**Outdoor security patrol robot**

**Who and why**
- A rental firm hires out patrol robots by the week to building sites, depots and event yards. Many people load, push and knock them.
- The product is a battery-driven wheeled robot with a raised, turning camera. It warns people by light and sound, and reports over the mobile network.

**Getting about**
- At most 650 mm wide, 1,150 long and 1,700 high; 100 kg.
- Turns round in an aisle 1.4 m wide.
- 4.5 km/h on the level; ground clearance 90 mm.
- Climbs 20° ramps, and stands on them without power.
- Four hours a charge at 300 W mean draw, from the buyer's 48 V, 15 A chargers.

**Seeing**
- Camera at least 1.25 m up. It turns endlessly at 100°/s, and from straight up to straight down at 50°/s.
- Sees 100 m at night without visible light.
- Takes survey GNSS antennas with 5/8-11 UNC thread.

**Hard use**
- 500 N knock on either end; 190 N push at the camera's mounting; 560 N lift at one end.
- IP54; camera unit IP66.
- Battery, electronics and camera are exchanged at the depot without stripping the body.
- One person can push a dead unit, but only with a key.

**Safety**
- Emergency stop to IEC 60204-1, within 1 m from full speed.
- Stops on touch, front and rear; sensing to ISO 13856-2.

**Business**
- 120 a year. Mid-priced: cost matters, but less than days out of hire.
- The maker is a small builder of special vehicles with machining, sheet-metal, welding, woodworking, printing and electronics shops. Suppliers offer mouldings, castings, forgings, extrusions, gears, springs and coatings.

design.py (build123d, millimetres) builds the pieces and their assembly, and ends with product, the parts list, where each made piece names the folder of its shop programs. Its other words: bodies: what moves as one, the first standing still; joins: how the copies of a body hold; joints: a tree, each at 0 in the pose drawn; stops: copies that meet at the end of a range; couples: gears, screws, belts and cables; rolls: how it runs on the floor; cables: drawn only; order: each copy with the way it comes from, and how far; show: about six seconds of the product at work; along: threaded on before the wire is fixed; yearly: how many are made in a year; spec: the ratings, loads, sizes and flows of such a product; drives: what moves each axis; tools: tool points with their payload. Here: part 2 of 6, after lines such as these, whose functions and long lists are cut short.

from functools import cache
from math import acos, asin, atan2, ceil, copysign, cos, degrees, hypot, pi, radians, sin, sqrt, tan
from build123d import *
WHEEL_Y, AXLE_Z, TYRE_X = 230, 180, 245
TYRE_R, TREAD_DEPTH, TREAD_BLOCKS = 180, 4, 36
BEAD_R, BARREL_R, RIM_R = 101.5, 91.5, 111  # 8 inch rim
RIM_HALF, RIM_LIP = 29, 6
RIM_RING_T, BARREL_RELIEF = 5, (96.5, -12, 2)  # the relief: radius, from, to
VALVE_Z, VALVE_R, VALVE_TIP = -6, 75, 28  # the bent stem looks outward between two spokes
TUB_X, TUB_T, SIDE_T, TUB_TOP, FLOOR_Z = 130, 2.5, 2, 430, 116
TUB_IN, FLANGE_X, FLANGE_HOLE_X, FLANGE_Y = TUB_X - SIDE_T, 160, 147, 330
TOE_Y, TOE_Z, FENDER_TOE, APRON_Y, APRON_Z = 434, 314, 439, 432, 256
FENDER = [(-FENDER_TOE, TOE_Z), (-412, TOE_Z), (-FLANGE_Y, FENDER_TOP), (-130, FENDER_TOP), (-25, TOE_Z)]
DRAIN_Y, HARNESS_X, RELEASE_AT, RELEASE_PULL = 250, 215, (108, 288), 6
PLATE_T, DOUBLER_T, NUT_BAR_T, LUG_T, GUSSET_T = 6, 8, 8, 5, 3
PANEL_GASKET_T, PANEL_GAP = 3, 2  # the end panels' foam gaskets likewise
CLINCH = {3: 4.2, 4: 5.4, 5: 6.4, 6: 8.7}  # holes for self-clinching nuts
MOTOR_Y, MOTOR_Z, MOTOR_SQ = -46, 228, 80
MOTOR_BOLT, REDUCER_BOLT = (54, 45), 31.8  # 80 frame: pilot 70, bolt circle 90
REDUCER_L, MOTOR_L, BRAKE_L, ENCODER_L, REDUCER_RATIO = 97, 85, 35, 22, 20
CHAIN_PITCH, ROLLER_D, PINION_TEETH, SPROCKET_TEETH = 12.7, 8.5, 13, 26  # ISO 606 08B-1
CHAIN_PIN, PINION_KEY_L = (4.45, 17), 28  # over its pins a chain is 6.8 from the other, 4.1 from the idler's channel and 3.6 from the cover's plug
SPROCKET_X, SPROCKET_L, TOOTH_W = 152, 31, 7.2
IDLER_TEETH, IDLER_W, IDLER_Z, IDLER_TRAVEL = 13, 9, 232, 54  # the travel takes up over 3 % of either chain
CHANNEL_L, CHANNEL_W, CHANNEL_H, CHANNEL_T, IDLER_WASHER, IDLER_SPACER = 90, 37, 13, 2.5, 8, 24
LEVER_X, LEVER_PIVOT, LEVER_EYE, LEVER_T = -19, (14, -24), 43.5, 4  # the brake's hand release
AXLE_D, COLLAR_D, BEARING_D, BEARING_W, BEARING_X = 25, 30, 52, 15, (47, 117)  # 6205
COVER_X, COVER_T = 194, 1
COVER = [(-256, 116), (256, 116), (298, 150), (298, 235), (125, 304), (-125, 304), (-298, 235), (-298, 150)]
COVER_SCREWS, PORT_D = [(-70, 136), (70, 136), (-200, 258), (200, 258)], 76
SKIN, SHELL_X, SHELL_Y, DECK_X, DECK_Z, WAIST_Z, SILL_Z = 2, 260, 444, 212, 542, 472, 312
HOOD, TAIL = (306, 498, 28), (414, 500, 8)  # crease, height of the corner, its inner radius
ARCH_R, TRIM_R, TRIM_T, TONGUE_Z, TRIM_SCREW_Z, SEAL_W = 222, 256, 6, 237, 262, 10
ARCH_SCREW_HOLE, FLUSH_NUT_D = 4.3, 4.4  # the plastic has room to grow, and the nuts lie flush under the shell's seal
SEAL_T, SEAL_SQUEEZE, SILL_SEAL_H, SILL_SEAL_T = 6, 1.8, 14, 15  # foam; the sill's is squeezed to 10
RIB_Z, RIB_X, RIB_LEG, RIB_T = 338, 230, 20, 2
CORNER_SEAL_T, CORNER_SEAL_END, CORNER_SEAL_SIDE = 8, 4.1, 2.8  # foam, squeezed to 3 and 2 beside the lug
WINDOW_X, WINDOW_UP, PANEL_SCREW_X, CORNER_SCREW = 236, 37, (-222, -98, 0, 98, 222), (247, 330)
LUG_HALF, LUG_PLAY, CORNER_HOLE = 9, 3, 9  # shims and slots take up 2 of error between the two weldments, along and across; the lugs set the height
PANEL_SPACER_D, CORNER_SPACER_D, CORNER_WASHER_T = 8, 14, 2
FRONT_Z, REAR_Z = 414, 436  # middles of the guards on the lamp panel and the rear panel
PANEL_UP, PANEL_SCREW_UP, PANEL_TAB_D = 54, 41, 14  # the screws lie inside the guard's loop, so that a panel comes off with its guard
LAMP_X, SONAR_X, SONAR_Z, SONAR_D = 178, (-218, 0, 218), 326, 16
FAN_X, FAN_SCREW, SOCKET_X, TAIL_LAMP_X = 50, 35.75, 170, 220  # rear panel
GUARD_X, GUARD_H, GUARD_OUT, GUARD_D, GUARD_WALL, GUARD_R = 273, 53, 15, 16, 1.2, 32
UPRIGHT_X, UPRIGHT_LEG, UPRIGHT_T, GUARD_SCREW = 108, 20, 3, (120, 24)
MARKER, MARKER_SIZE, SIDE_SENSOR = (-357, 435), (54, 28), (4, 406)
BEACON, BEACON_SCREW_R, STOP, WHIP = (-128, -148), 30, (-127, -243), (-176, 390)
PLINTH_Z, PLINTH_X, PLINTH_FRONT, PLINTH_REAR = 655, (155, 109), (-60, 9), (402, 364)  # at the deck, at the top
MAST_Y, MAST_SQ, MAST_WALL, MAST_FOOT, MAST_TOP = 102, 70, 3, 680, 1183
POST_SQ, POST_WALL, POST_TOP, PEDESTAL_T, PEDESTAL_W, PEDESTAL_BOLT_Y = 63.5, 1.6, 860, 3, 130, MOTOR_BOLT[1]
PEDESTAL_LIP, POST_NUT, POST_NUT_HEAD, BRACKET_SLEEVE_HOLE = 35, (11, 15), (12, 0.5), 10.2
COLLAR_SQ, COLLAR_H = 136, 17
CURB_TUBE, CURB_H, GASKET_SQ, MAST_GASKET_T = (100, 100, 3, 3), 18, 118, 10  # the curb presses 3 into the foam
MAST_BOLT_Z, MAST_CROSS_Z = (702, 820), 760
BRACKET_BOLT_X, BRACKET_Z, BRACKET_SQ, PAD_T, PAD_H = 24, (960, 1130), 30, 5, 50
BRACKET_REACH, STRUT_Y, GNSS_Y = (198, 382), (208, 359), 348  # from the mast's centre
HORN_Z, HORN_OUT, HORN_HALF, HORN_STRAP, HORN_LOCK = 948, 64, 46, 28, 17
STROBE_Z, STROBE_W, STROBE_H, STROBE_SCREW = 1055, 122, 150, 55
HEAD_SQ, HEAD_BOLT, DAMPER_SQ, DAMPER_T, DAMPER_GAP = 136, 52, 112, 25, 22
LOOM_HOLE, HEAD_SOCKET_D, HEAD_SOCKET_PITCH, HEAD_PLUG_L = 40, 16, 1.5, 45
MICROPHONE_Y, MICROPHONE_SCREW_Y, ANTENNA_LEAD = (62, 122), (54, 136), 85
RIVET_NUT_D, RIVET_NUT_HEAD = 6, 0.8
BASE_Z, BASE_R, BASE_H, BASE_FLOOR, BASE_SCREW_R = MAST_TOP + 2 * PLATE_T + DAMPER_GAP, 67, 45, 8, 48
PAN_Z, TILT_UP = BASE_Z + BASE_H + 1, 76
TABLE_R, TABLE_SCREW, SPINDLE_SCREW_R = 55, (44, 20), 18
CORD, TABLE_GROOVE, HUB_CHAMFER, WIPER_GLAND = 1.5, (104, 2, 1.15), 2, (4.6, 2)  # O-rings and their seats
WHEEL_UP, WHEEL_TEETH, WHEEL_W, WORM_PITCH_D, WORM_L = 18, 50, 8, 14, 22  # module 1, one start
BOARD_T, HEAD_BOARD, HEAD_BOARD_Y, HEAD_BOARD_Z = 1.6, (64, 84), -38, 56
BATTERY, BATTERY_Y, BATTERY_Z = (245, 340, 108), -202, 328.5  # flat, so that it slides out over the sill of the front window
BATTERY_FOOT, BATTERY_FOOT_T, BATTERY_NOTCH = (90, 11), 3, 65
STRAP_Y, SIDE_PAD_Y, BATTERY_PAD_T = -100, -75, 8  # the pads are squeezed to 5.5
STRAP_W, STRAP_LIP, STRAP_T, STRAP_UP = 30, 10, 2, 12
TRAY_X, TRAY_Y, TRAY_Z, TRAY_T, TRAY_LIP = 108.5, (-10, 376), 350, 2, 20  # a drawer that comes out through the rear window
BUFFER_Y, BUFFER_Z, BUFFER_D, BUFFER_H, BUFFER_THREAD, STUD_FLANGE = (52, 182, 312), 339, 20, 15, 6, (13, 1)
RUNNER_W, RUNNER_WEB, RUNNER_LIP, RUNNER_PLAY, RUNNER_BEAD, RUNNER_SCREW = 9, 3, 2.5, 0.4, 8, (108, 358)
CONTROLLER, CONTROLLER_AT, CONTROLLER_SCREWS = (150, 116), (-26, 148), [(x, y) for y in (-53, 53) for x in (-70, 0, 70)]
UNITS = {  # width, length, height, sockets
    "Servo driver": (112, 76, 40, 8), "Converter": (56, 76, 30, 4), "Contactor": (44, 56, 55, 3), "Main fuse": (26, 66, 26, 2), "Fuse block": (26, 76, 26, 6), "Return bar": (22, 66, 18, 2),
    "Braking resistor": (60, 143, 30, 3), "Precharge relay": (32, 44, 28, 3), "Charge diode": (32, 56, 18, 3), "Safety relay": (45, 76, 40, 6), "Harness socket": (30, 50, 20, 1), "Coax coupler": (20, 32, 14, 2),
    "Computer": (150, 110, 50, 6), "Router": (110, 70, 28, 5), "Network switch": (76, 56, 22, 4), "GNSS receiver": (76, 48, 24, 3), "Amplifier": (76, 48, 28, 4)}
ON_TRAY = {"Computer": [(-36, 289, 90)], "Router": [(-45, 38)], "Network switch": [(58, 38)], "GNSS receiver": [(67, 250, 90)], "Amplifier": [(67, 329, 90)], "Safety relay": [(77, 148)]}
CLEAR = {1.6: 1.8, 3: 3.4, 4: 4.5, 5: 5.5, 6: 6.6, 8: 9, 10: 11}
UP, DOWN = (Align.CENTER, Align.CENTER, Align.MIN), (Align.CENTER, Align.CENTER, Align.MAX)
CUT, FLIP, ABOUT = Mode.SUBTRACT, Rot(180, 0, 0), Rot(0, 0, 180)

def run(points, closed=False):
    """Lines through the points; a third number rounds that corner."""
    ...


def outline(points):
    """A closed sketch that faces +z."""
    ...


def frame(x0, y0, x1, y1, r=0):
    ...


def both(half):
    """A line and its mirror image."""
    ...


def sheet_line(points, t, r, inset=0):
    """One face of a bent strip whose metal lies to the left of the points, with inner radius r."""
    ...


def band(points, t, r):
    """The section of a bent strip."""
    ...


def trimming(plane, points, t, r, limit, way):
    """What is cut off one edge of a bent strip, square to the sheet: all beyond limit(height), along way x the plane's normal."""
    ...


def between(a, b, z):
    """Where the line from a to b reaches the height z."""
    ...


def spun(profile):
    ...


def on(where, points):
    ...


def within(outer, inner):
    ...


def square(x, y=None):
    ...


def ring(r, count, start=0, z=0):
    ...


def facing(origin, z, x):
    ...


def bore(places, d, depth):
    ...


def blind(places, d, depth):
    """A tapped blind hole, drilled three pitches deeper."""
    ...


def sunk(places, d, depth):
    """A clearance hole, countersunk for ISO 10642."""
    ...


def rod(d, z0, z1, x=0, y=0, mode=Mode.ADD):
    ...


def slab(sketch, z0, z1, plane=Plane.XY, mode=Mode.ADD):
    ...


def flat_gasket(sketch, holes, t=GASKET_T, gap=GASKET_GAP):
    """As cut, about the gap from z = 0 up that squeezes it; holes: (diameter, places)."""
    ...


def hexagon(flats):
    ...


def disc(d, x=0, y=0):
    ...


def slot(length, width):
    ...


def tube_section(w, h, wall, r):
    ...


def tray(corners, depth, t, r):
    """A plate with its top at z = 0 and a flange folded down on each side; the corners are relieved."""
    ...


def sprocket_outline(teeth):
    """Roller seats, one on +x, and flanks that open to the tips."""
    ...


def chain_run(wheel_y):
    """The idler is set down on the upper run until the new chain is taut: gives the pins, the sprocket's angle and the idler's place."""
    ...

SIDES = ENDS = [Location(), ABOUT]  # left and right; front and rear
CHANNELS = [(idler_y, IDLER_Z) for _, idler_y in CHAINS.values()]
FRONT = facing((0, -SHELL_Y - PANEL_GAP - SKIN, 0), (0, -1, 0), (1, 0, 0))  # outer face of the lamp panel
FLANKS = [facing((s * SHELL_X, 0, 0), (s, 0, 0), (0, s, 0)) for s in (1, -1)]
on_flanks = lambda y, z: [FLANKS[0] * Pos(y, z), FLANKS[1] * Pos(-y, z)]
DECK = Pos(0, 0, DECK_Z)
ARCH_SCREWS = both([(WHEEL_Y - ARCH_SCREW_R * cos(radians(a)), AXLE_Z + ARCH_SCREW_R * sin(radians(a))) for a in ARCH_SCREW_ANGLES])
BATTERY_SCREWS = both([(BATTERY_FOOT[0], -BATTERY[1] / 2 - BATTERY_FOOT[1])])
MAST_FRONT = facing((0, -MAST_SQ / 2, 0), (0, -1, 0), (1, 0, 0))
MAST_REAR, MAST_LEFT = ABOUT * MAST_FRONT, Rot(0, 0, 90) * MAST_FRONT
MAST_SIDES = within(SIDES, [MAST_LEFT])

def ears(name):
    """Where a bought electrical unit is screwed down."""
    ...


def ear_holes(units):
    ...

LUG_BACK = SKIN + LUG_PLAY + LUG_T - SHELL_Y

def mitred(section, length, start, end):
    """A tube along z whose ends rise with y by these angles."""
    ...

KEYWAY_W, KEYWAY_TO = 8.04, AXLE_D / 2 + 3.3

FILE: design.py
def make_tyre():
    """Casing with its tube, a rib round each wall, and five staggered rows of tread blocks; the beads are 2 % under the rim's size."""
    crown = lambda z, down=0: (TYRE_R - down - 15 * (abs(z) / 39) ** 2.4, z)
    wall = [(BEAD_R - 2.1, RIM_HALF), (RIM_R + 1, RIM_HALF), (114, 36, 6), (140, 44, 30), (151, 41.8), (151.8, 43), (153.6, 42.6), (154, 41.1), (157, 40.5), crown(39, TREAD_DEPTH), (*crown(24, TREAD_DEPTH - 1), 30)]
    inner = [(BEAD_R + 1.5, 19), (116, 24, 8), (140, 39, 22), (169, 23, 20)]
    whole = lambda half: [*half, *((p[0], -p[1], *p[2:]) for p in half[::-1])]
    rows = [(-7, 7, 0.5, 7.8), *((s * a, s * b, phase, arc) for s in (1, -1) for a, b, phase, arc in ((9.5, 22, 0, 7.8), (24.5, 38.5, 0.5, 7.8), (20, 27, 0.25, 2.6)))]
    with BuildPart() as tyre:
        spun(whole([*wall, (*crown(9, TREAD_DEPTH), 60)]))
        revolve(Plane.XZ * outline(whole([*inner, (171.5, 6, 20)])), Axis.Z, mode=CUT)
        blocks = []
        for a, b, phase, arc in rows:
            down = 0.6 if arc < 5 else 0
            block = Solid.revolve(Plane.XZ * outline([crown(a, down), crown(b, down), crown(b, 5.5), crown(a, 5.5)]), arc, Axis.Z)
            blocks += [block.rotate(Axis.Z, (k + phase) * 360 / TREAD_BLOCKS - arc / 2) for k in range(TREAD_BLOCKS)]
        add(blocks)
    return tyre.part


def make_valve():
    """The tube's bent valve: a chuck goes straight on it from outside, and the rim's flange shields its cap."""
    knee, tip = BARREL_RELIEF[0] - VALVE_R, VALVE_TIP - VALVE_Z
    with BuildPart() as valve:
        spun([(0, -3.5), (4, -3.5), (4, 0.5), (5.5, 0.5), (5.5, 4), (4, 8), (0, 8)])
        sweep(Pos(0, 0, 8) * disc(7), Plane.XZ * Wire(run([(0, 8), (0, knee, 7), (tip - 9, knee)])))
        slab(disc(9, 0, knee), tip - 9, tip, Plane.YZ)
    return valve.part


def make_sprocket():
    with BuildPart() as wheel:
        slab(sprocket_outline(SPROCKET_TEETH), 0, TOOTH_W)
        rod(46, 0, SPROCKET_L)
        slab(disc(AXLE_D + 0.02) + frame(0, -KEYWAY_W / 2, KEYWAY_TO, KEYWAY_W / 2), 0, SPROCKET_L, mode=CUT)
    return wheel.part


def make_pinion():
    """Two rows of teeth on one hub"""
    with BuildPart() as pinion:
        for z in (0, SPROCKET_L - TOOTH_W):
            slab(sprocket_outline(PINION_TEETH), z, z + TOOTH_W)
        rod(38, 0, SPROCKET_L)
        slab(disc(20.02) + frame(0, -3.02, 12.8, 3.02), 0, SPROCKET_L, mode=CUT)
        bore([facing((19, 0, SPROCKET_L / 2), (1, 0, 0), (0, 0, 1))], 6, 8)
    return pinion.part


def make_chain(wheel_y):
    """Roller chain, closed by a riveted link that is no wider than the rest: waisted plates on both sides of the rollers"""
    pins, rims = chain_run(wheel_y)[0], []
    for side in (1, -1):
        edges = []
        for a, b, c, d in zip(*([*pins[k:], *pins[:k]] for k in range(4))):
            out = lambda p, q, r: Vector(q.Y - p.Y, p.X - q.X).normalized() * (side * r)
            edges.append(Edge.make_three_point_arc(b + out(a, c, 5.9), (b + c) / 2 + out(b, c, 4.4), c + out(b, d, 5.9)))
        rims.append(Wire(edges))
    with BuildPart() as chain:
        for z in (-7.2, 3.9):
            slab(Face(rims[0], [rims[1]]), z, z + 3.3)
        with Locations(*pins):
            Cylinder(ROLLER_D / 2, 7.8)
            Cylinder(CHAIN_PIN[0] / 2, CHAIN_PIN[1])
    return chain.part


def make_idler_channel():
    """Welded upright on the tub's wall; the idler's bolt clamps it anywhere along the slot"""
    with BuildPart() as channel:
        slab(band(both([(CHANNEL_T - CHANNEL_W / 2, 0), (CHANNEL_T - CHANNEL_W / 2, CHANNEL_H - CHANNEL_T)]), CHANNEL_T, CHANNEL_T), -CHANNEL_L / 2, CHANNEL_L / 2, Plane.XZ)
        slab(Rot(0, 0, 90) * slot(IDLER_TRAVEL + CLEAR[10], CLEAR[10]), 0, CHANNEL_H, mode=CUT)
    return channel.part


def make_idler_nut():
    """Slides in the channel, which keeps it from turning"""
    half = CHANNEL_W / 2 - 2 * CHANNEL_T
    with BuildPart() as nut:
        slab(frame(-half, -14, half, 14, 1), -NUT_BAR_T, 0)
        bore([Location()], 10, NUT_BAR_T)
    return nut.part


def make_idler():
    """Toothed outer ring of a sealed ball bearing"""
    with BuildPart() as idler:
        slab(sprocket_outline(IDLER_TEETH) - disc(16.4), (IDLER_W - TOOTH_W) / 2, (IDLER_W + TOOTH_W) / 2)
    return idler.part


def make_motor_plate():
    """Carries the gearmotor"""
    with BuildPart() as plate:
        slab(frame(-MOTOR_BOLT[0] - 12, -MOTOR_BOLT[1] - 17, MOTOR_BOLT[0] + 12, MOTOR_BOLT[1] + 17, 6) - disc(70.3), 0, PLATE_T)
        bore(on(Pos(0, 0, PLATE_T), square(REDUCER_BOLT)), CLEAR[6], PLATE_T)
        bore(on(Pos(0, 0, PLATE_T), square(*MOTOR_BOLT)), CLEAR[8], PLATE_T)
    return plate.part


CLAMP = facing((14.5, 4.5, -83), (0, 1, 0), (1, 0, 0))


def motor_flange(z0, z1):
    slab(frame(-MOTOR_SQ / 2, -MOTOR_SQ / 2, MOTOR_SQ / 2, MOTOR_SQ / 2, 6), z0, z1)


def make_reducer_case():
    with BuildPart() as case:
        motor_flange(-14, 0)
        motor_flange(-REDUCER_L, -REDUCER_L + 24)
        rod(MOTOR_SQ - 2, -REDUCER_L, 0)
        rod(70, 0, 3)
        rod(25.4, -12, 3, mode=CUT)
        rod(58.4, -58, -12, mode=CUT)
        rod(42.4, -REDUCER_L, -58, mode=CUT)
        bore([CLAMP * FLIP], 8, MOTOR_SQ)
        rod(70.1, -REDUCER_L, -REDUCER_L + 4, mode=CUT)
        bore(on(Plane.XY, square(REDUCER_BOLT)), 6, 14)
        bore(on(Pos(0, 0, -REDUCER_L) * FLIP, square(REDUCER_BOLT)), 5, 14)
    return case.part


PINION_Z = SPROCKET_X - TUB_X


def make_reducer_output():
    """Planet carrier and keyed shaft"""
    with BuildPart() as shaft:
        spun([(0, -57.8), (29, -57.8), (29, -12.2), (12.5, -12.2), (12.5, PINION_Z), (10, PINION_Z), (10, PINION_Z + SPROCKET_L - 0.5), (9.5, PINION_Z + SPROCKET_L), (0, PINION_Z + SPROCKET_L)])
        slab(Pos(PINION_Z + SPROCKET_L / 2, 0) * slot(PINION_KEY_L, 6), -12, -6.5, Plane.ZY, CUT)
    return shaft.part


def make_reducer_input():
    """Sun shaft with its clamping hub"""
    with BuildPart() as sun:
        spun([(0, -58.2), (14, -58.2), (14, -76), (21, -76), (21, -90), (9.5, -90), (9.5, -64), (0, -64)])
        slab(frame(0, -0.75, 22, 0.75), -90, -76, mode=CUT)
        bore([CLAMP], CLEAR[4], 4.5)
        bore([CLAMP], 4, 20)
        bore([CLAMP * FLIP], 7.5, 20)
    return sun.part


def make_motor_stator():
    h = MOTOR_SQ / 2
    with BuildPart() as stator:
        motor_flange(-10, 0)
        slab(outline([(i * a, j * b) for i, j in ((1, 1), (-1, 1), (-1, -1), (1, -1)) for a, b in ((h, 14), (14, h))[::i * j]]), -MOTOR_L, 0)
        rod(70, 0, 3)
        rod(19.4, -MOTOR_L, 3, mode=CUT)
        rod(44.4, -MOTOR_L + 10, -12, mode=CUT)
        bore(on(Plane.XY, square(REDUCER_BOLT)), CLEAR[5], 10)
    return stator.part


def make_motor_rotor():
    with BuildPart() as rotor:
        rod(19, -MOTOR_L - BRAKE_L - 8, 32)
        rod(44, -MOTOR_L + 10.2, -12.2)
    return rotor.part


LEVER = facing((LEVER_X, *LEVER_PIVOT), (1, 0, 0), (0, 1, 0))
LEVER_ARM = LEVER_EYE - LEVER_PIVOT[0]


def make_motor_brake():
    """Spring-applied brake with the power socket, its lever's pivot and a stop for the release cable's sheath"""
    with BuildPart() as brake:
        slab(disc(72) - disc(19.4), -BRAKE_L, 0)
        slab(frame(-11, 30, 11, 42, 2), -26, -6)
        slab(frame(LEVER_X - 5, 24, LEVER_X + 5, LEVER_EYE + 4) - disc(4.4, LEVER_X, LEVER_EYE), -4, 0)
        slab(frame(-6, -5, LEVER_ARM, 11), -LEVER_T / 2 - 0.1, LEVER_T / 2 + 0.1, Plane(LEVER), CUT)
        slab(disc(4), -LEVER_T, LEVER_T, Plane(LEVER))
    return brake.part


def make_brake_lever():
    """Lifts the brake's armature against its springs"""
    with BuildPart() as lever:
        slab(Pos(LEVER_ARM / 2, 0) * slot(LEVER_ARM + 8, 8) - disc(4.1), -LEVER_T / 2, LEVER_T / 2)
    return lever.part


RELEASE_FOOT = -14


def make_release_body():
    """Under the tub's rear toe; both release cables start in it"""
    with BuildPart() as body:
        spun([(4.5, -28), (8, -28), (8, 0), (11, 0), (11, 3), (3.1, 3), (3.1, RELEASE_FOOT + RELEASE_PULL + 4), (5.1, RELEASE_FOOT + RELEASE_PULL + 4), (5.1, RELEASE_FOOT), (4.5, RELEASE_FOOT)])
    return body.part


def make_release_knob():
    """Unlocked with its key, pulled out with about 70 N and held by a twist, it frees both brakes for pushing or towing"""
    with BuildPart() as knob:
        spun([(0, RELEASE_FOOT), (5, RELEASE_FOOT), (5, RELEASE_FOOT + 4), (3, RELEASE_FOOT + 4), (3, 10), (13, 13), (13, 25, 3), (0, 25)])
        slab(disc(13) - disc(11), 24, 25, mode=CUT)
        slab(frame(-1, -4, 1, 4), 15, 25, mode=CUT)
    return knob.part


RELEASE_SWITCH = (24, 18)  # reach, length


def make_release_switch():
    """Screwed on the body's tail, against its nut: its contact opens as soon as the knob leaves its seat, and the robot won't drive"""
    with BuildPart() as block:
        slab(frame(-11, -11, RELEASE_SWITCH[0], 11, 3) - disc(16), -RELEASE_SWITCH[1], 0)
    return block.part


def make_motor_encoder():
    with BuildPart() as encoder:
        rod(64, -ENCODER_L, 0)
        slab(frame(-8, 26, 8, 38, 2), -18, -4)
        rod(19.4, -10, 0, mode=CUT)
    return encoder.part


def make_chain_cover():
    with BuildPart() as cover:
        tray(COVER, COVER_X - TUB_X - 0.5, COVER_T, COVER_T)
        bore(on(Plane.XY, [(-WHEEL_Y, AXLE_Z), (WHEEL_Y, AXLE_Z)]), 44, COVER_T)
        bore(on(Plane.XY, COVER_SCREWS), CLEAR[5], COVER_T)
        bore(on(Plane.XY, CHANNELS), PORT_D, COVER_T)  # with its wheel off, a chain is seen, oiled and tensioned through these
    return cover.part


def make_cover_plug():
    r = PORT_D / 2
    with BuildPart() as plug:
        spun([(0, 1.5), (r + 3, 1.5, 1), (r + 3, 0), (r, 0), (r, -COVER_T), (r + 1.2, -COVER_T), (r, -COVER_T - 1.5), (r - 1.5, -COVER_T - 1.5), (r - 1.5, 0), (0, 0)])
    return plug.part


# Shell

WRAP = both([(SHELL_X, TONGUE_Z), (SHELL_X, WAIST_Z), (DECK_X, DECK_Z)])


def end_line(end):
    return [(-SHELL_Y, SILL_Z), (-SHELL_Y, end[1]), (-end[0], DECK_Z)][::-1]


def end_reach(end, z):
    """How far the hood or the tail stands out at this height."""
    r, slope = end[2] + SKIN, atan2(DECK_Z - end[1], SHELL_Y - end[0])
    centre = end[1] - r * tan(pi / 4 - slope / 2)
    if z <= centre:
        return SHELL_Y
    return SHELL_Y - r + sqrt(r * r - (z - centre) ** 2) if z < centre + r * cos(slope) else between((SHELL_Y, end[1]), (end[0], DECK_Z), z)


def shell_room(z):
    """Half the width inside the shell at this height."""
    slant = SKIN * hypot(SHELL_X - DECK_X, DECK_Z - WAIST_Z) / (DECK_Z - WAIST_Z)
    return min(SHELL_X - SKIN, between((SHELL_X, WAIST_Z), (DECK_X, DECK_Z), z) - slant) - 0.15


def make_shell():
    """Deck, shoulders and flanks, folded from one sheet."""
    with BuildPart() as shell:
        slab(band(WRAP, SKIN, 4), -SHELL_Y - 5, SHELL_Y + 5, Plane.XZ)
        add(trimming(Plane.XZ, WRAP, SKIN, 4, lambda z: end_reach(HOOD, z), 1), mode=CUT)
        add(trimming(Plane.XZ, WRAP, SKIN, 4, lambda z: end_reach(TAIL, z), -1), mode=CUT)
        wells = disc(2 * ARCH_R, -WHEEL_Y, AXLE_Z) + disc(2 * ARCH_R, WHEEL_Y, AXLE_Z) + frame(-SHELL_Y - 9, 0, -WHEEL_Y, SILL_Z) + frame(WHEEL_Y, 0, SHELL_Y + 9, SILL_Z - 30)
        for well in wells.faces():
            slab(well, -SHELL_X, SHELL_X, Plane.YZ, CUT)
        slab(frame(-115, 10, 115, 340, 20), DECK_Z - SKIN, DECK_Z, mode=CUT)  # under the plinth
        for d, places in ((10.5, on_flanks(*MARKER)), (22.5, on_flanks(*SIDE_SENSOR) + on(DECK, [STOP])), (CLINCH[5], on_flanks(0, TRIM_SCREW_Z)), (FLUSH_NUT_D, within(FLANKS, on(Plane.XY, ARCH_SCREWS))),
                          (16.5, on(DECK, [WHIP, BEACON])), (CLEAR[4], on(DECK * Pos(*BEACON), ring(BEACON_SCREW_R, 3)))):
            bore(places, d, SKIN)
    return shell.part


def panel_window(middle):
    """With a tab for each screw's nut."""
    return (frame(-WINDOW_X, SILL_Z - 10, WINDOW_X, middle + WINDOW_UP, 6) - [disc(PANEL_TAB_D, x, middle + PANEL_SCREW_UP) for x in PANEL_SCREW_X]).face()


def corner_slots(wall):
    for at in both([CORNER_SCREW]):
        slab(Pos(*at) * slot(CORNER_HOLE, CLEAR[5]), -SKIN, 0, wall, CUT)


def end_cap(end, middle):
    """Hood or tail: it is welded in between the shell's edges, and frames the window behind a panel."""
    line = end_line(end)
    start = Vector(*line[0]) + (Vector(*line[1]) - Vector(*line[0])).normalized() * (SKIN * (DECK_Z - end[1]) / (SHELL_Y - end[0]) + 0.05 if end is HOOD else 1.7)
    line[0] = (start.X, start.Y)
    slab(band(line, SKIN, end[2]), -SHELL_X, SHELL_X, Plane.YZ)
    for way in (1, -1):
        add(trimming(Plane.YZ, line, SKIN, end[2], shell_room, way), mode=CUT)
    wall = FRONT * Pos(0, 0, -SKIN - PANEL_GAP)
    slab(panel_window(middle), -SKIN, 0, Plane(wall), CUT)
    bore(on(wall, [(x, middle + PANEL_SCREW_UP) for x in PANEL_SCREW_X]), CLINCH[4], SKIN)
    corner_slots(Plane(wall))


def make_hood():
    with BuildPart() as hood:
        end_cap(HOOD, FRONT_Z)
    return hood.part


def make_tail():
    with BuildPart() as tail:
        end_cap(TAIL, REAR_Z)
    return tail.part


PLINTH = [(PLINTH_REAR[0], DECK_Z + 0.6), (PLINTH_REAR[1], PLINTH_Z), (PLINTH_FRONT[1], PLINTH_Z), (PLINTH_FRONT[0], DECK_Z + 1.1)]
CHEEK_SLANT = hypot(PLINTH_X[0] - PLINTH_X[1], PLINTH_Z - DECK_Z)
PLINTH_CHEEKS = [facing((s * PLINTH_X[0], 0, DECK_Z), (PLINTH_Z - DECK_Z, 0, s * (PLINTH_X[0] - PLINTH_X[1])), (0, 1, 0)) * Pos(0, 0, -s * SKIN / 2) for s in (1, -1)]


def make_plinth():
    """Front, top and back of the tapered plinth."""
    with BuildPart() as plinth:
        slab(band(PLINTH, SKIN, SKIN), -PLINTH_X[0] - 5, PLINTH_X[0] + 5, Plane.YZ)
        for way in (1, -1):
            add(trimming(Plane.YZ, PLINTH, SKIN, SKIN, lambda z: between((PLINTH_X[0], DECK_Z), (PLINTH_X[1], PLINTH_Z), z), way), mode=CUT)
        slab(Pos(0, MAST_Y) * frame(-35, -35, 35, 35, 4), PLINTH_Z - SKIN, PLINTH_Z, mode=CUT)
    return plinth.part


def make_plinth_cheek():
    """A side of the plinth; turned over, it is the other side."""
    inner, up = sheet_line(PLINTH, SKIN, SKIN, SKIN + 0.1), CHEEK_SLANT / (PLINTH_Z - DECK_Z)
    foot = [(between(a, b, DECK_Z + 0.8), 0.8 * up) for a, b in (inner[2:], inner[:2])]
    with BuildPart() as cheek:
        slab(outline([*((y, (z - DECK_Z) * up, 2.5) for y, z, _ in inner[1:3]), *foot]), -SKIN / 2, SKIN / 2)
    return cheek.part


def panel_outline(middle):
    top, x = middle + PANEL_UP, SHELL_X - SKIN
    shoulder = [(x, WAIST_Z), (shell_room(top), top)] if top > WAIST_Z else [(x, top, 3)]
    return outline(both([(x, SILL_Z, 2), *shoulder]))


def panel_gasket(middle):
    """Soft foam, so that the panel lies flat between its screws; a spacer at each screw sets the squeeze."""
    holes = [(PANEL_SPACER_D + 0.2, [(x, middle + PANEL_SCREW_UP) for x in PANEL_SCREW_X]), (CORNER_SPACER_D + 0.2, both([CORNER_SCREW]))]
    flat_gasket(panel_outline(middle) - panel_window(middle), holes, PANEL_GASKET_T, PANEL_GAP)


def make_front_gasket():
    with BuildPart() as gasket:
        panel_gasket(FRONT_Z)
    return gasket.part


def make_rear_gasket():
    with BuildPart() as gasket:
        panel_gasket(REAR_Z)
    return gasket.part


def make_sill_seal():
    """Soft foam along a panel's foot; all of its height lands on the sill bar"""
    with BuildPart() as seal:
        slab(frame(-WINDOW_X, SILL_Z, WINDOW_X, SILL_Z + SILL_SEAL_H), -SILL_SEAL_T, 0)
        bore(on(Plane.XY, [(x, SONAR_Z) for x in SONAR_X]), SONAR_D, SILL_SEAL_T)
    return seal.part


def make_panel_rib():
    """Angle bonded behind a panel's foot, so that the seal can't bow it"""
    with BuildPart() as rib:
        slab(outline([(0, 0), (RIB_LEG, 0), (RIB_LEG, RIB_T), (RIB_T, RIB_T), (RIB_T, RIB_LEG), (0, RIB_LEG)]), -RIB_X, RIB_X)
    return rib.part


def panel(middle):
    """A screwed panel with three sonars along its foot and press nuts for the guard."""
    slab(panel_outline(middle), -SKIN, 0)
    bore(on(Plane.XY, [(x, middle + PANEL_SCREW_UP) for x in PANEL_SCREW_X]), CLEAR[4], SKIN)
    corner_slots(Plane.XY)
    bore(on(Plane.XY, [(x, SONAR_Z) for x in SONAR_X]), SONAR_D + 0.2, SKIN)
    bore(on(Pos(0, middle), square(*GUARD_SCREW)), CLINCH[5], SKIN)


def make_lamp_panel():
    with BuildPart() as front:
        panel(FRONT_Z)
        bore(on(Plane.XY, both([(LAMP_X, FRONT_Z)])), 58.5, SKIN)
        bore([Pos(0, FRONT_Z)], 16.5, SKIN)
    return front.part


FANS, FAN_HOLE = both([(FAN_X, REAR_Z - 4)]), 74


def make_rear_panel():
    """With holes for two fans, the isolator, the charge socket and the tail lamps"""
    with BuildPart() as rear:
        panel(REAR_Z)
        bore(on(Plane.XY, both([(SOCKET_X, REAR_Z)])), 22.5, SKIN)
        bore(on(Plane.XY, both([(TAIL_LAMP_X, REAR_Z)])), 10.5, SKIN)
        bore(on(Plane.XY, FANS), FAN_HOLE, SKIN)
        bore(within(on(Plane.XY, FANS), on(Plane.XY, square(FAN_SCREW))), CLEAR[4], SKIN)
    return rear.part


def make_arch_trim():
    """Double arch; x runs to the rear, and turned over it suits the other side."""
    arches = lambda r: [disc(2 * r, y, AXLE_Z) for y in (-WHEEL_Y, WHEEL_Y)]
    trim = frame(-40, TONGUE_Z, 40, SILL_Z) + arches(TRIM_R) - arches(ARCH_R - 2)
    with BuildPart() as arch:
        slab(trim & outline([(-SHELL_Y, SILL_Z - 4), (-WHEEL_Y, SILL_Z - 4), (-WHEEL_Y, TONGUE_Z), (WHEEL_Y, TONGUE_Z), (WHEEL_Y, SILL_Z - 40), (SHELL_Y, SILL_Z - 40), (SHELL_Y, DECK_Z), (-SHELL_Y, DECK_Z)]), -TRIM_T / 2, TRIM_T / 2)
        bore([Pos(0, TRIM_SCREW_Z, TRIM_T / 2)], CLEAR[5], TRIM_T)
        bore(on(Pos(0, 0, TRIM_T / 2), ARCH_SCREWS), ARCH_SCREW_HOLE, TRIM_T)
    return arch.part


def make_shell_seal():
    """Foam strip inside each flank, which lands on the fender"""
    with BuildPart() as seal:
        line = both([(LUG_BACK + 0.5, TOE_Z), *FENDER[1:]])
        slab(outline(sheet_line(line, SEAL_T, 6, -SEAL_SQUEEZE) + sheet_line(line, SEAL_T, 6, SEAL_T - SEAL_SQUEEZE)[::-1]), -SEAL_W, 0)
    return seal.part


def make_corner_seal():
    """Foam angle in each corner of the shell, which closes the gap round the lug"""
    leg, back = WINDOW_X - SHELL_X + SKIN, LUG_PLAY + LUG_T + 0.4
    with BuildPart() as seal:
        slab(outline([(0, 0), (0, back), (-CORNER_SEAL_SIDE, back), (-CORNER_SEAL_SIDE, CORNER_SEAL_END), (leg, CORNER_SEAL_END), (leg, 0)]), -CORNER_SEAL_T / 2, CORNER_SEAL_T / 2)
    return seal.part


def make_guard_half():
    with BuildPart() as guard:
        path = Wire(run([(0, GUARD_H), (GUARD_X, GUARD_H, GUARD_R), (GUARD_X, -GUARD_H, GUARD_R), (0, -GUARD_H)]))
        sweep(Plane.YZ * (disc(GUARD_D, GUARD_H) - disc(GUARD_D - 2 * GUARD_WALL, GUARD_H)), path)
    return guard.part


UPRIGHT_HALF = GUARD_H - GUARD_D / 2


def make_guard_upright():
    """Steel angle: one leg is screwed to the panel, the other carries the loop."""
    with BuildPart() as upright:
        slab(outline([(0, 0), (UPRIGHT_LEG, 0), (UPRIGHT_LEG, UPRIGHT_T), (UPRIGHT_T, UPRIGHT_T), (UPRIGHT_T, UPRIGHT_LEG), (0, UPRIGHT_LEG)]), -UPRIGHT_HALF, UPRIGHT_HALF, Plane.XZ)
        bore([Pos(GUARD_SCREW[0] - UPRIGHT_X, s * GUARD_SCREW[1], UPRIGHT_T) for s in (1, -1)], CLEAR[5], UPRIGHT_T)
    return upright.part


# Bought fittings of the shell

def make_headlamp():
    with BuildPart() as lamp:
        spun([(0, -36), (22, -36), (27, -24), (27, -14), (29, -14), (29, 0), (38, 0), (38, 4), (35, 7), (33, 7), (33, 4), (0, 4)])
    return lamp.part


def make_headlamp_ring():
    with BuildPart() as bezel:
        spun([(27, 4), (33, 4), (33, 10, 2), (27, 10, 2)])
    return bezel.part


def make_headlamp_lens():
    with BuildPart() as lens:
        spun([(0, 4), (27, 4), (27, 6), (19, 7), (17, 11, 8), (0, 13)])
    return lens.part


def make_panel_sensor(head, barrel, depth, high=3):
    """A flanged sensor with a round face."""
    with BuildPart() as sensor:
        spun([(0, -depth), (barrel / 2, -depth), (barrel / 2, 0), (head / 2, 0), (head / 2, high, high / 2), (0.36 * head, high), (0.34 * head, high - 0.8), (0, high - 0.8)])
    return sensor.part


def make_marker():
    with BuildPart() as marker:
        loft([Pos(0, 0, z) * slot(MARKER_SIZE[0] - less, MARKER_SIZE[1] - less) for z, less in ((0, 0), (5, 1), (9, 5), (11, 12))], ruled=True)
        with Locations((0, 0, 11)), GridLocations(4, 0, 8, 1):
            Box(1.2, MARKER_SIZE[1] - 16, 0.6, align=UP)
        rod(10, -14, 0)
    return marker.part


def make_marker_gasket():
    with BuildPart() as gasket:
        flat_gasket(slot(*MARKER_SIZE), [(10.5, [(0, 0)])])
    return gasket.part


def make_beacon_gasket():
    with BuildPart() as gasket:
        flat_gasket(disc(84) - disc(16.5), [(CLEAR[4], [p[:2] for p in ring(BEACON_SCREW_R, 3)])])
    return gasket.part


def make_sealing_washer(hole, d):
    with BuildPart() as washer:
        flat_gasket(disc(d), [(hole, [(0, 0)])])
    return washer.part


def make_beacon_base():
    with BuildPart() as base:
        spun([(0, 0), (42, 0), (42, 24), (0, 24)])
        with Locations((0, 0, 1)), PolarLocations(42, 40):
            Box(3, 3, 21, align=UP)
        bore([at * FLIP for at in on(Plane.XY, ring(BEACON_SCREW_R, 3))], 4, 12)
    return base.part


def make_beacon_dome():
    with BuildPart() as dome:
        spun([(40.5, 24), (47, 24), (47, 29), (45.5, 30), (43, 90, 5), (5, 91), (4, 89.5), (0, 89.5), (0, 88), (41, 88, 3), (43.4, 30), (40.5, 27)])
    return dome.part


def make_beacon_lens():
    """One half of the coloured inner lens."""
    with BuildPart() as lens:
        revolve(Plane.XZ * outline([(38, 24), (40.3, 24), (40.3, 84), (38, 84)]), Axis.Z, 179.5)
    return lens.part


def make_stop_switch():
    with BuildPart() as switch:
        spun([(0, -22), (11, -22), (11, 0), (16, 0), (16, 4), (13, 6), (6.2, 6), (6.2, -4), (8.2, -4), (8.2, -12), (0, -12)])
    return switch.part


def make_stop_mushroom():
    with BuildPart() as mushroom:
        spun([(0, -8), (8, -8), (8, -4), (6, -4), (6, 10), (13, 10), (13, 13), (19, 14), (19, 20, 3), (0, 22)])
    return mushroom.part


def make_stop_contacts():
    with BuildPart() as block:
        slab(frame(-15, -19, 15, 19, 3), -44, 0)
        rod(22, -22, 0, mode=CUT)
    return block.part


def make_whip_base():
    with BuildPart() as base:
        slab(hexagon(22), 0, 6)
        spun([(0, -16), (8, -16), (8, 0), (9, 0), (9, 22), (7.5, 24), (7.5, 77), (0, 77)])
    return base.part


def make_whip_length(d, z0, z1):
    with BuildPart() as whip:
        spun([(0, z0), (d / 2, z0), (d / 2, z1, 1), (0, z1)])
    return whip.part


def make_fan():
    """Fan with its filter cassette"""
    with BuildPart() as fan:
        slab(frame(-40, -40, 40, 40, 4), -32, 0)
        slab(disc(76) - disc(32), -32, -5, mode=CUT)
        with Locations((0, 0, -19)), PolarLocations(26.5, 7):
            Box(24, 20, 1.5, rotation=(40, 0, 0))
        bore(on(Plane.XY, square(FAN_SCREW)), 4, 14)
    return fan.part


def make_fan_gasket():
    with BuildPart() as gasket:
        flat_gasket(frame(-40, -40, 40, 40, 4) - disc(FAN_HOLE), [(CLEAR[4], square(FAN_SCREW))])
    return gasket.part


LOUVRE_T = 3

def make_fan_louvre():
    """Overlapping slats that open downward and shed rain and spray"""
    with BuildPart() as louvre:
        slab(frame(-40, -40, 40, 40, 4), 0, LOUVRE_T)
        slab(frame(-31, -38, 31, 38, 2), 0, 18)
        for y, half in zip(range(-30, 26, 11), (20, 29, 29, 29, 28, 16)):
            slab(outline([(y, -1), (y + 9, -1), (y - 6, 19), (y - 15, 19)]), -half, half, Plane.YZ, CUT)
        bore(on(Pos(0, 0, LOUVRE_T), square(FAN_SCREW)), CLEAR[4], LOUVRE_T)
    return louvre.part


def make_isolator():
    with BuildPart() as isolator:
        slab(frame(-23, -23, 23, 23, 5), -36, -SKIN)
        rod(22, -SKIN, 10)
        slab(frame(-9, -3, 9, 3, 2), 10, 20)
        for x in (-12, 12):
            rod(8, -48, -36, x)
    return isolator.part


# Power and electronics

BATTERY_PLUG = (-BATTERY[1] / 2 - 7, 58)


def make_battery():
    """With two feet and its keyed socket for power and CAN in front, and a lead-in for the pads behind"""
    w, length, h = BATTERY
    with BuildPart() as battery:
        slab(frame(-w / 2, -length / 2, w / 2, length / 2, 8), 0, h)
        chamfer(battery.edges().group_by(Axis.Z)[-1], 4)
        slab(frame(-30, BATTERY_PLUG[0] - 7, 30, -length / 2 + 2, 2), BATTERY_PLUG[1], BATTERY_PLUG[1] + 30)
        for x, y in BATTERY_SCREWS:
            slab(Pos(x, y) * frame(-14, -9, 14, BATTERY_FOOT[1] + 3, 3), 0, BATTERY_FOOT_T)
        bore(on(Pos(0, 0, BATTERY_FOOT_T), BATTERY_SCREWS), CLEAR[6], BATTERY_FOOT_T)
    return battery.part


def make_battery_pad():
    with BuildPart() as pad:
        slab(frame(-30, -14, 30, 14, 2), -BATTERY_PAD_T, 0)
    return pad.part


def make_battery_strap():
    with BuildPart() as strap:
        slab(band(both([(-STRAP_W / 2, STRAP_LIP), (-STRAP_W / 2, 0)]), STRAP_T, STRAP_T), -FLANGE_X, FLANGE_X, Plane.YZ)
        bore(on(Plane.XY, both([(FLANGE_HOLE_X, 0, STRAP_T)])), CLEAR[6], STRAP_T)
    return strap.part


RUNNER_X, RUNNER_HALF = TUB_IN - STUD_FLANGE[1] - BUFFER_H, (TRAY_Y[1] - TRAY_T - TRAY_Y[0]) / 2
RUNNER_Y = TRAY_Y[0] + RUNNER_HALF


def make_tray_rail():
    """Runner with a groove for the tray's edge and a bead for its screw; turned end for end, it suits the other side"""
    inner, web = RUNNER_X - RUNNER_W, RUNNER_X - RUNNER_WEB
    lips = [frame(inner, z, RUNNER_X, z + RUNNER_LIP) for z in (TRAY_Z - TRAY_T - RUNNER_LIP, TRAY_Z + RUNNER_PLAY)]
    with BuildPart() as rail:
        slab(frame(web, BUFFER_Z - 6, RUNNER_X, RUNNER_SCREW[1]) + lips + disc(RUNNER_BEAD, *RUNNER_SCREW), -RUNNER_HALF, RUNNER_HALF, Plane.XZ)
        bore([facing((RUNNER_X, y - RUNNER_Y, BUFFER_Z), (1, 0, 0), (0, 1, 0)) for y in BUFFER_Y], CLEAR[5], RUNNER_WEB)
        blind([facing((RUNNER_SCREW[0], s * RUNNER_HALF, RUNNER_SCREW[1]), (0, s, 0), (1, 0, 0)) for s in (1, -1)], 4, 10)
    return rail.part


def make_buffer():
    with BuildPart() as buffer:
        rod(BUFFER_D, 0, BUFFER_H)
        bore([FLIP, Pos(0, 0, BUFFER_H)], 5, BUFFER_THREAD)
    return buffer.part


def make_weld_stud():
    """Welded on the tub's wall, so that no hole opens into a wheel well"""
    with BuildPart() as stud:
        rod(5, 0, BUFFER_THREAD)
        rod(STUD_FLANGE[0], -STUD_FLANGE[1], 0)
    return stud.part


TRAY_LOCKS = on(facing((0, TRAY_Y[1], -TRAY_Z), (0, 1, 0), (-1, 0, 0)), both([RUNNER_SCREW]))


def make_electronics_tray():
    """Slides in its rails; the lip at the rear is its grip, and is screwed to their ends"""
    (front, rear), neck, ear = TRAY_Y, RUNNER_X - RUNNER_W - 2, RUNNER_SCREW[0] + 6
    with BuildPart() as deck:
        slab(band([(front, -TRAY_T), (rear, -TRAY_T), (rear, TRAY_LIP)], TRAY_T, TRAY_T), -neck, neck, Plane.YZ)
        slab(outline(both([(TRAY_X - 3, front), (TRAY_X, front + 8), (TRAY_X, rear - 8)])), -TRAY_T, 0)
        slab(frame(-ear, 3.5, ear, TRAY_LIP, 2), -rear, TRAY_T - rear, Plane.XZ)
        bore(TRAY_LOCKS, CLEAR[4], TRAY_T)
        bore(on(Plane.XY, ear_holes(ON_TRAY)), CLINCH[4], TRAY_T)
        bore(on(Pos(*CONTROLLER_AT), CONTROLLER_SCREWS), CLINCH[3], TRAY_T)
    return deck.part


def socket_spot(name, k):
    """The k-th keyed socket on top of a unit."""
    w, length, h, count = UNITS[name]
    return (0, (k - (count - 1) / 2) * (length - 8) / count, h + 6) if w < 50 else ((k - (count - 1) / 2) * (w - 6) / count, 9 - length / 2, h + 6)


@cache
def make_unit(name):
    """A bought electrical unit: flanged case, cooling ribs and a row of keyed sockets"""
    w, length, h, count = UNITS[name]
    with BuildPart() as unit:
        slab(frame(-w / 2, -length / 2 - 11, w / 2, length / 2 + 11, 3), 0, 2)
        slab(frame(-w / 2, -length / 2, w / 2, length / 2, 3), 0, h)
        with Locations(*(socket_spot(name, k) for k in range(count))):
            Box(10, 10, 6, align=DOWN)
        if w > 50:
            with Locations((0, 10, h)), GridLocations(8, 0, int(w / 8) - 1, 1):
                Box(4, length - 20, 6, align=DOWN, mode=CUT)
        bore(on(Pos(0, 0, 2), ears(name)), CLEAR[4], 2)
    return unit.part


def bare_board(size, screws):
    slab(frame(-size[0] / 2, -size[1] / 2, size[0] / 2, size[1] / 2, 2), 0, BOARD_T)
    bore(on(Pos(0, 0, BOARD_T), screws), 3.2, BOARD_T)


def make_controller_board():
    """Vehicle controller: stop circuit, CAN, RS-232, sonar lines, and outputs for brakes, lamps and fans"""
    with BuildPart() as board:
        bare_board(CONTROLLER, CONTROLLER_SCREWS)
    return board.part


# Mast

def make_pedestal():
    """Bridge across the tub, so that the shell carries no mast load"""
    with BuildPart() as pedestal:
        slab(band(both([(-PEDESTAL_W / 2, PEDESTAL_LIP), (-PEDESTAL_W / 2, 0)]), PEDESTAL_T, 6), -FLANGE_X, FLANGE_X, Plane.YZ)
        bore(on(Pos(0, 0, PEDESTAL_T), square(FLANGE_HOLE_X, PEDESTAL_BOLT_Y)), CLEAR[8], PEDESTAL_T)
        slab(frame(-26, -26, 26, 26, 6), 0, PEDESTAL_T, mode=CUT)
    return pedestal.part


def make_post_gusset():
    """Ties a side of the post to both lips of the pedestal"""
    inner = PEDESTAL_W / 2 - PEDESTAL_T
    with BuildPart() as gusset:
        slab(outline(both([(inner, PEDESTAL_T, 7), (inner, PEDESTAL_LIP), (POST_SQ / 2 - 4, 64)])), 0, GUSSET_T)
    return gusset.part


MAST_BOLTS = within(SIDES, [*on(MAST_FRONT, [(0, z) for z in MAST_BOLT_Z]), MAST_SIDES[1] * Pos(0, MAST_CROSS_Z)])
POST_NUTS = [at * Pos(0, 0, (POST_SQ - MAST_SQ) / 2) for at in MAST_BOLTS]
BRACKET_BOLTS = on(MAST_FRONT, [(s * BRACKET_BOLT_X, z) for z in (HORN_Z, BRACKET_Z[1]) for s in (-1, 1)])
POST_TUBE, MAST_TUBE = (POST_SQ, POST_SQ, POST_WALL, 4), (MAST_SQ, MAST_SQ, MAST_WALL, 3)
HORN_LEAD, MICROPHONE_LEAD_Z = (-20, STROBE_Z - STROBE_H / 2 - 8), BRACKET_Z[0] + 60
MAST_GROMMETS = [MAST_SIDES[1] * Pos(*HORN_LEAD), *on(MAST_REAR, [(0, BRACKET_Z[1]), (0, MICROPHONE_LEAD_Z)])]


def make_post():
    """Steel spigot inside the mast. The screws end in rivet nuts and nothing crosses its bore, so the loom drops through with its plugs on"""
    with BuildPart() as post:
        slab(tube_section(*POST_TUBE), TUB_TOP + PEDESTAL_T, POST_TOP)
        bore(POST_NUTS, POST_NUT[0], POST_WALL)
        with Locations(*POST_NUTS):
            Cone(POST_NUT[0] / 2, POST_NUT_HEAD[0] / 2, POST_NUT_HEAD[1], align=DOWN, mode=CUT)
    return post.part


def make_post_nut():
    """Its small head lies in a countersink, so that the mast slides over it"""
    (d, length), (head, high) = POST_NUT, POST_NUT_HEAD
    with BuildPart() as nut:
        spun([(4, 0), (d / 2, 0), (d / 2, length - high), (head / 2, length), (4, length)])
    return nut.part


def make_mast_curb():
    """Upstand on the plinth, under the mast's rain skirt"""
    with BuildPart() as curb:
        slab(tube_section(*CURB_TUBE), 0, CURB_H)
    return curb.part


def make_mast():
    with BuildPart() as mast:
        slab(tube_section(*MAST_TUBE), MAST_FOOT + SKIN, MAST_TOP)
        bore(MAST_BOLTS, CLEAR[8], MAST_WALL)
        bore(BRACKET_BOLTS, CLEAR[6], MAST_WALL)
        bore([at * Pos(0, 0, -MAST_SQ) * FLIP for at in BRACKET_BOLTS], BRACKET_SLEEVE_HOLE, MAST_WALL)  # for the bolts' sleeves
        bore(within(MAST_SIDES, on(Pos(0, STROBE_Z), [(0, -STROBE_SCREW), (0, STROBE_SCREW)])), 3, MAST_WALL)
        bore(within(MAST_SIDES, [Pos(0, STROBE_Z)]), 12, MAST_WALL)  # cable ways
        bore(MAST_GROMMETS, 8, MAST_WALL)
    return mast.part


def make_mast_collar():
    """Rain skirt at the mast's foot."""
    h, inner = COLLAR_SQ / 2, MAST_SQ / 2 - MAST_WALL + 0.5
    with BuildPart() as collar:
        tray([(-h, -h), (h, -h), (h, h), (-h, h)], COLLAR_H, SKIN, SKIN)
        slab(frame(-inner, -inner, inner, inner, 1), -SKIN, 0, mode=CUT)
    return collar.part


def make_mast_gasket():
    with BuildPart() as gasket:
        slab(frame(-GASKET_SQ / 2, -GASKET_SQ / 2, GASKET_SQ / 2, GASKET_SQ / 2, 4) - frame(-33, -33, 33, 33, 4), -MAST_GASKET_T, 0)
    return gasket.part


def head_plate(hole):
    slab(frame(-HEAD_SQ / 2, -HEAD_SQ / 2, HEAD_SQ / 2, HEAD_SQ / 2, 4) - disc(hole), 0, PLATE_T)
    bore(on(Pos(0, 0, PLATE_T), square(HEAD_BOLT)), CLEAR[6], PLATE_T)


def make_mast_plate():
    with BuildPart() as plate:
        head_plate(LOOM_HOLE)
    return plate.part


def make_head_plate():
    with BuildPart() as plate:
        head_plate(HEAD_SOCKET_D)
        sunk(on(FLIP, ring(BASE_SCREW_R, 4)), 5, PLATE_T)
    return plate.part


def make_head_socket():
    """The slip ring's leads end in it; with the head lifted, the loom's plug is unscrewed from it"""
    with BuildPart() as socket:
        rod(HEAD_SOCKET_D, 0, PLATE_T)
        slab(hexagon(20), -3, 0)
        spun([(0, -3), (8, -3), (8, -8), (10, -8), (10, -22), (9, -22), (9, 10 - HEAD_PLUG_L), (6, -HEAD_PLUG_L), (0, -HEAD_PLUG_L)])
    return socket.part


def make_damper():
    """Rubber block between the plates, hollowed at its corners for the bolts."""
    with BuildPart() as damper:
        slab(frame(-DAMPER_SQ / 2, -DAMPER_SQ / 2, DAMPER_SQ / 2, DAMPER_SQ / 2) - disc(56), 0, DAMPER_T)
        for x, y in square(HEAD_BOLT + 6):
            slab(Pos(x, y) * frame(-10, -10, 10, 10, 4), 0, DAMPER_T, mode=CUT)
    return damper.part


def make_bracket_pad():
    """The lower pad has its bolts lower down: both rows are cut in each"""
    with BuildPart() as pad:
        slab(frame(-MAST_SQ / 2, -PAD_H / 2, MAST_SQ / 2, PAD_H / 2, 3) - disc(22), 0, PAD_T)
        bore(on(Pos(0, 0, PAD_T), both([(BRACKET_BOLT_X, 0), (BRACKET_BOLT_X, HORN_Z - BRACKET_Z[0])])), CLEAR[6], PAD_T)
    return pad.part


ARM_ROOT = MAST_SQ / 2 + PAD_T
STRUT_RISE, STRUT_RUN = BRACKET_Z[1] - BRACKET_Z[0] - BRACKET_SQ, STRUT_Y[1] - STRUT_Y[0]
STRUT_LEAN = degrees(atan2(STRUT_RUN, STRUT_RISE))
BRACKET_TUBE, LOWER_ARM_L = (BRACKET_SQ, BRACKET_SQ, 2, 2), BRACKET_REACH[0] - ARM_ROOT + BRACKET_SQ / 2 * tan(radians(STRUT_LEAN))


def make_top_arm():
    with BuildPart() as arm:
        mitred(tube_section(*BRACKET_TUBE), BRACKET_REACH[1] - ARM_ROOT, 0, 0)
        top = facing((0, BRACKET_SQ / 2, GNSS_Y - ARM_ROOT), (0, 1, 0), (1, 0, 0))
        bore([top], 10.2, 2)
        bore([top * Pos(0, ANTENNA_LEAD)], 8, 2)  # antenna lead
    return arm.part


def make_arm_plug():
    """Keeps rain out of the top arm"""
    h = BRACKET_SQ / 2
    with BuildPart() as plug:
        slab(frame(-h, -h, h, h, 2), 0, 1.5)
        slab(tube_section(BRACKET_SQ - 4, BRACKET_SQ - 4, 1.5, 1), -10, 0)
    return plug.part


def make_lower_arm():
    with BuildPart() as arm:
        mitred(tube_section(*BRACKET_TUBE), LOWER_ARM_L, 0, STRUT_LEAN)
        bore([facing((0, BRACKET_SQ / 2, y - ARM_ROOT), (0, 1, 0), (1, 0, 0)) for y in MICROPHONE_SCREW_Y], RIVET_NUT_D, 2)
    return arm.part


def make_strut():
    with BuildPart() as strut:
        mitred(tube_section(*BRACKET_TUBE), hypot(STRUT_RISE, STRUT_RUN), STRUT_LEAN, STRUT_LEAN)
    return strut.part


STUD_TOP, STUD_PITCH = 32, 2.309
ANTENNA_STUD = [(4.5, -2), (5, -1.5), (5, 0), (10, 0), (10, 18), (6.3, 18), (6.3, 22), (7.94, 22), (7.94, STUD_TOP - 1.5), (6.5, STUD_TOP)]  # 5/8-11 UNC, the surveyors' thread


def make_antenna_stud():
    with BuildPart() as stud:
        spun([(0, -2), *ANTENNA_STUD, (0, STUD_TOP)])
    return stud.part


def make_gnss_antenna():
    with BuildPart() as antenna:
        spun([(7.94, 0), (13, 0), (14, 8), (34, 15, 20), (42, 26), (59, 27), (60, 31), (59, 34), (36, 53, 60), (0, 56), (0, 18), (7.94, 18)])
        slab(disc(122) - disc(117), 29.5, 30.5, mode=CUT)
        with Locations((0, 0, 53)), PolarLocations(22, 4):
            Box(9, 3, 2.5, align=UP)
        with Locations((0, -33, 17)):
            Cylinder(5.5, 24, rotation=(90, 0, 0))
    return antenna.part


def make_microphone():
    a, b = MICROPHONE_Y
    with BuildPart() as box:
        slab(frame(-15, a - 14, 15, b + 20, 3), 0, 2)
        slab(outline([(a, 0), (b + 6, 0), (b + 6, 30), (b - 10, 85, 4), (a, 85, 4)]), -15, 15, Plane.YZ)
        bore(on(Plane.XY, [(0, y, 2) for y in MICROPHONE_SCREW_Y]), CLEAR[4], 2)
    return box.part


def make_horn_bracket():
    x = HORN_HALF + SKIN
    with BuildPart() as bracket:
        slab(band(both([(-x, HORN_OUT + 14), (-x, 0)]), SKIN, SKIN), -HORN_STRAP / 2, HORN_STRAP / 2, Plane.XZ)
        bore(on(Plane.XY, both([(BRACKET_BOLT_X, 0, SKIN)])), CLEAR[6], SKIN)
        bore([facing((x, 0, HORN_OUT - back), (1, 0, 0), (0, 0, 1)) for back in (0, HORN_LOCK)], CLEAR[6], 2 * x)
        slab(Pos((HORN_OUT - HORN_LOCK) / 2, 0) * slot(28, 10), -x, x, Plane.ZY, CUT)
    return bracket.part


HORN_SCREWS = [facing((s * HORN_HALF, 0, -back), (s, 0, 0), (0, 0, 1)) for s in (1, -1) for back in (0, HORN_LOCK)]
HORN_FLARE = [(34, 48, 48, 2), (72, 55, 53, 2), (110, 68, 60, 2.2), (144, 88, 71, 2.6), (172, 110, 82, 3)]  # z, half width, half height, fullness


def make_horn():
    """Re-entrant horn loudspeaker: driver can, flare and inner cone."""
    def mouth(z, a, b, n):
        full = lambda v: copysign(abs(v) ** (2 / n), v)
        return Wire([Edge.make_spline([(a * full(x), b * full(y), z) for x, y, _ in ring(1, 24, 7.5)], periodic=True)])
    with BuildPart() as horn:
        add(Solid.make_loft([mouth(*row) for row in HORN_FLARE]))
        add(Solid.make_loft([mouth(z + 0.5, a - 3, b - 3, n) for z, a, b, n in HORN_FLARE]), mode=CUT)
        spun([(0, -44), (36, -44, 8), (41, 22), (50, 22), (50, 35), (33, 35), (26, 108, 60), (15, 156, 10), (0, 158)])
        slab(Pos(-HORN_LOCK / 2, 0) * slot(HORN_LOCK + 20, 20), -HORN_HALF, HORN_HALF, Plane.ZY)
        bore(HORN_SCREWS, 6, 14)
    return horn.part


def make_strobe_case():
    with BuildPart() as case:
        slab(frame(-STROBE_W / 2, -STROBE_H / 2, STROBE_W / 2, STROBE_H / 2, 3), 0, 16)
        bore(on(Plane.XY, [(0, -STROBE_SCREW, 16), (0, STROBE_SCREW, 16)]), CLEAR[3], 16)
    return case.part


def make_strobe_lens():
    with BuildPart() as lens:
        slab(frame(3.5, -STROBE_H / 2, STROBE_W / 2, STROBE_H / 2, 3), 16, 28)
        with Locations((STROBE_W / 4 + 1.75, 0, 28)), GridLocations(13, 12, 4, 12):
            Cone(5, 2.5, 1.5, align=UP)
        with Locations((STROBE_W / 2, 0, 16)), GridLocations(0, STROBE_H / 3, 1, 2):
            Box(2, 1.5, 12, align=UP, mode=CUT)
    return lens.part


# Pan-tilt head

BASE_OUTSIDE = [(BASE_R, 0), (BASE_R, BASE_H - 1), (BASE_R - 1, BASE_H)]
BASE_INSIDE = [(63, BASE_H), (62.5, BASE_H - 0.5), (62.5, BASE_H - 7), (61, BASE_H - 7), (61, BASE_FLOOR), (12, BASE_FLOOR), (12, 0)]


def ring_groove():
    return disc(TABLE_GROOVE[0] + 2 * TABLE_GROOVE[1]) - disc(TABLE_GROOVE[0])


def make_head_base():
    with BuildPart() as base:
        spun(BASE_OUTSIDE + BASE_INSIDE)
        slab(ring_groove(), 0, TABLE_GROOVE[2], mode=CUT)  # its O-ring seals on the head plate
        bore(on(FLIP, ring(BASE_SCREW_R, 4)), 5, BASE_FLOOR)
        sunk(on(FLIP, ring(SPINDLE_SCREW_R, 3)), 4, BASE_FLOOR)
    return base.part


FLOOR_DOWN, SPINDLE_TOP, SLIP_RING_D = BASE_Z + BASE_FLOOR - PAN_Z, WHEEL_UP + 7.5, 12.5
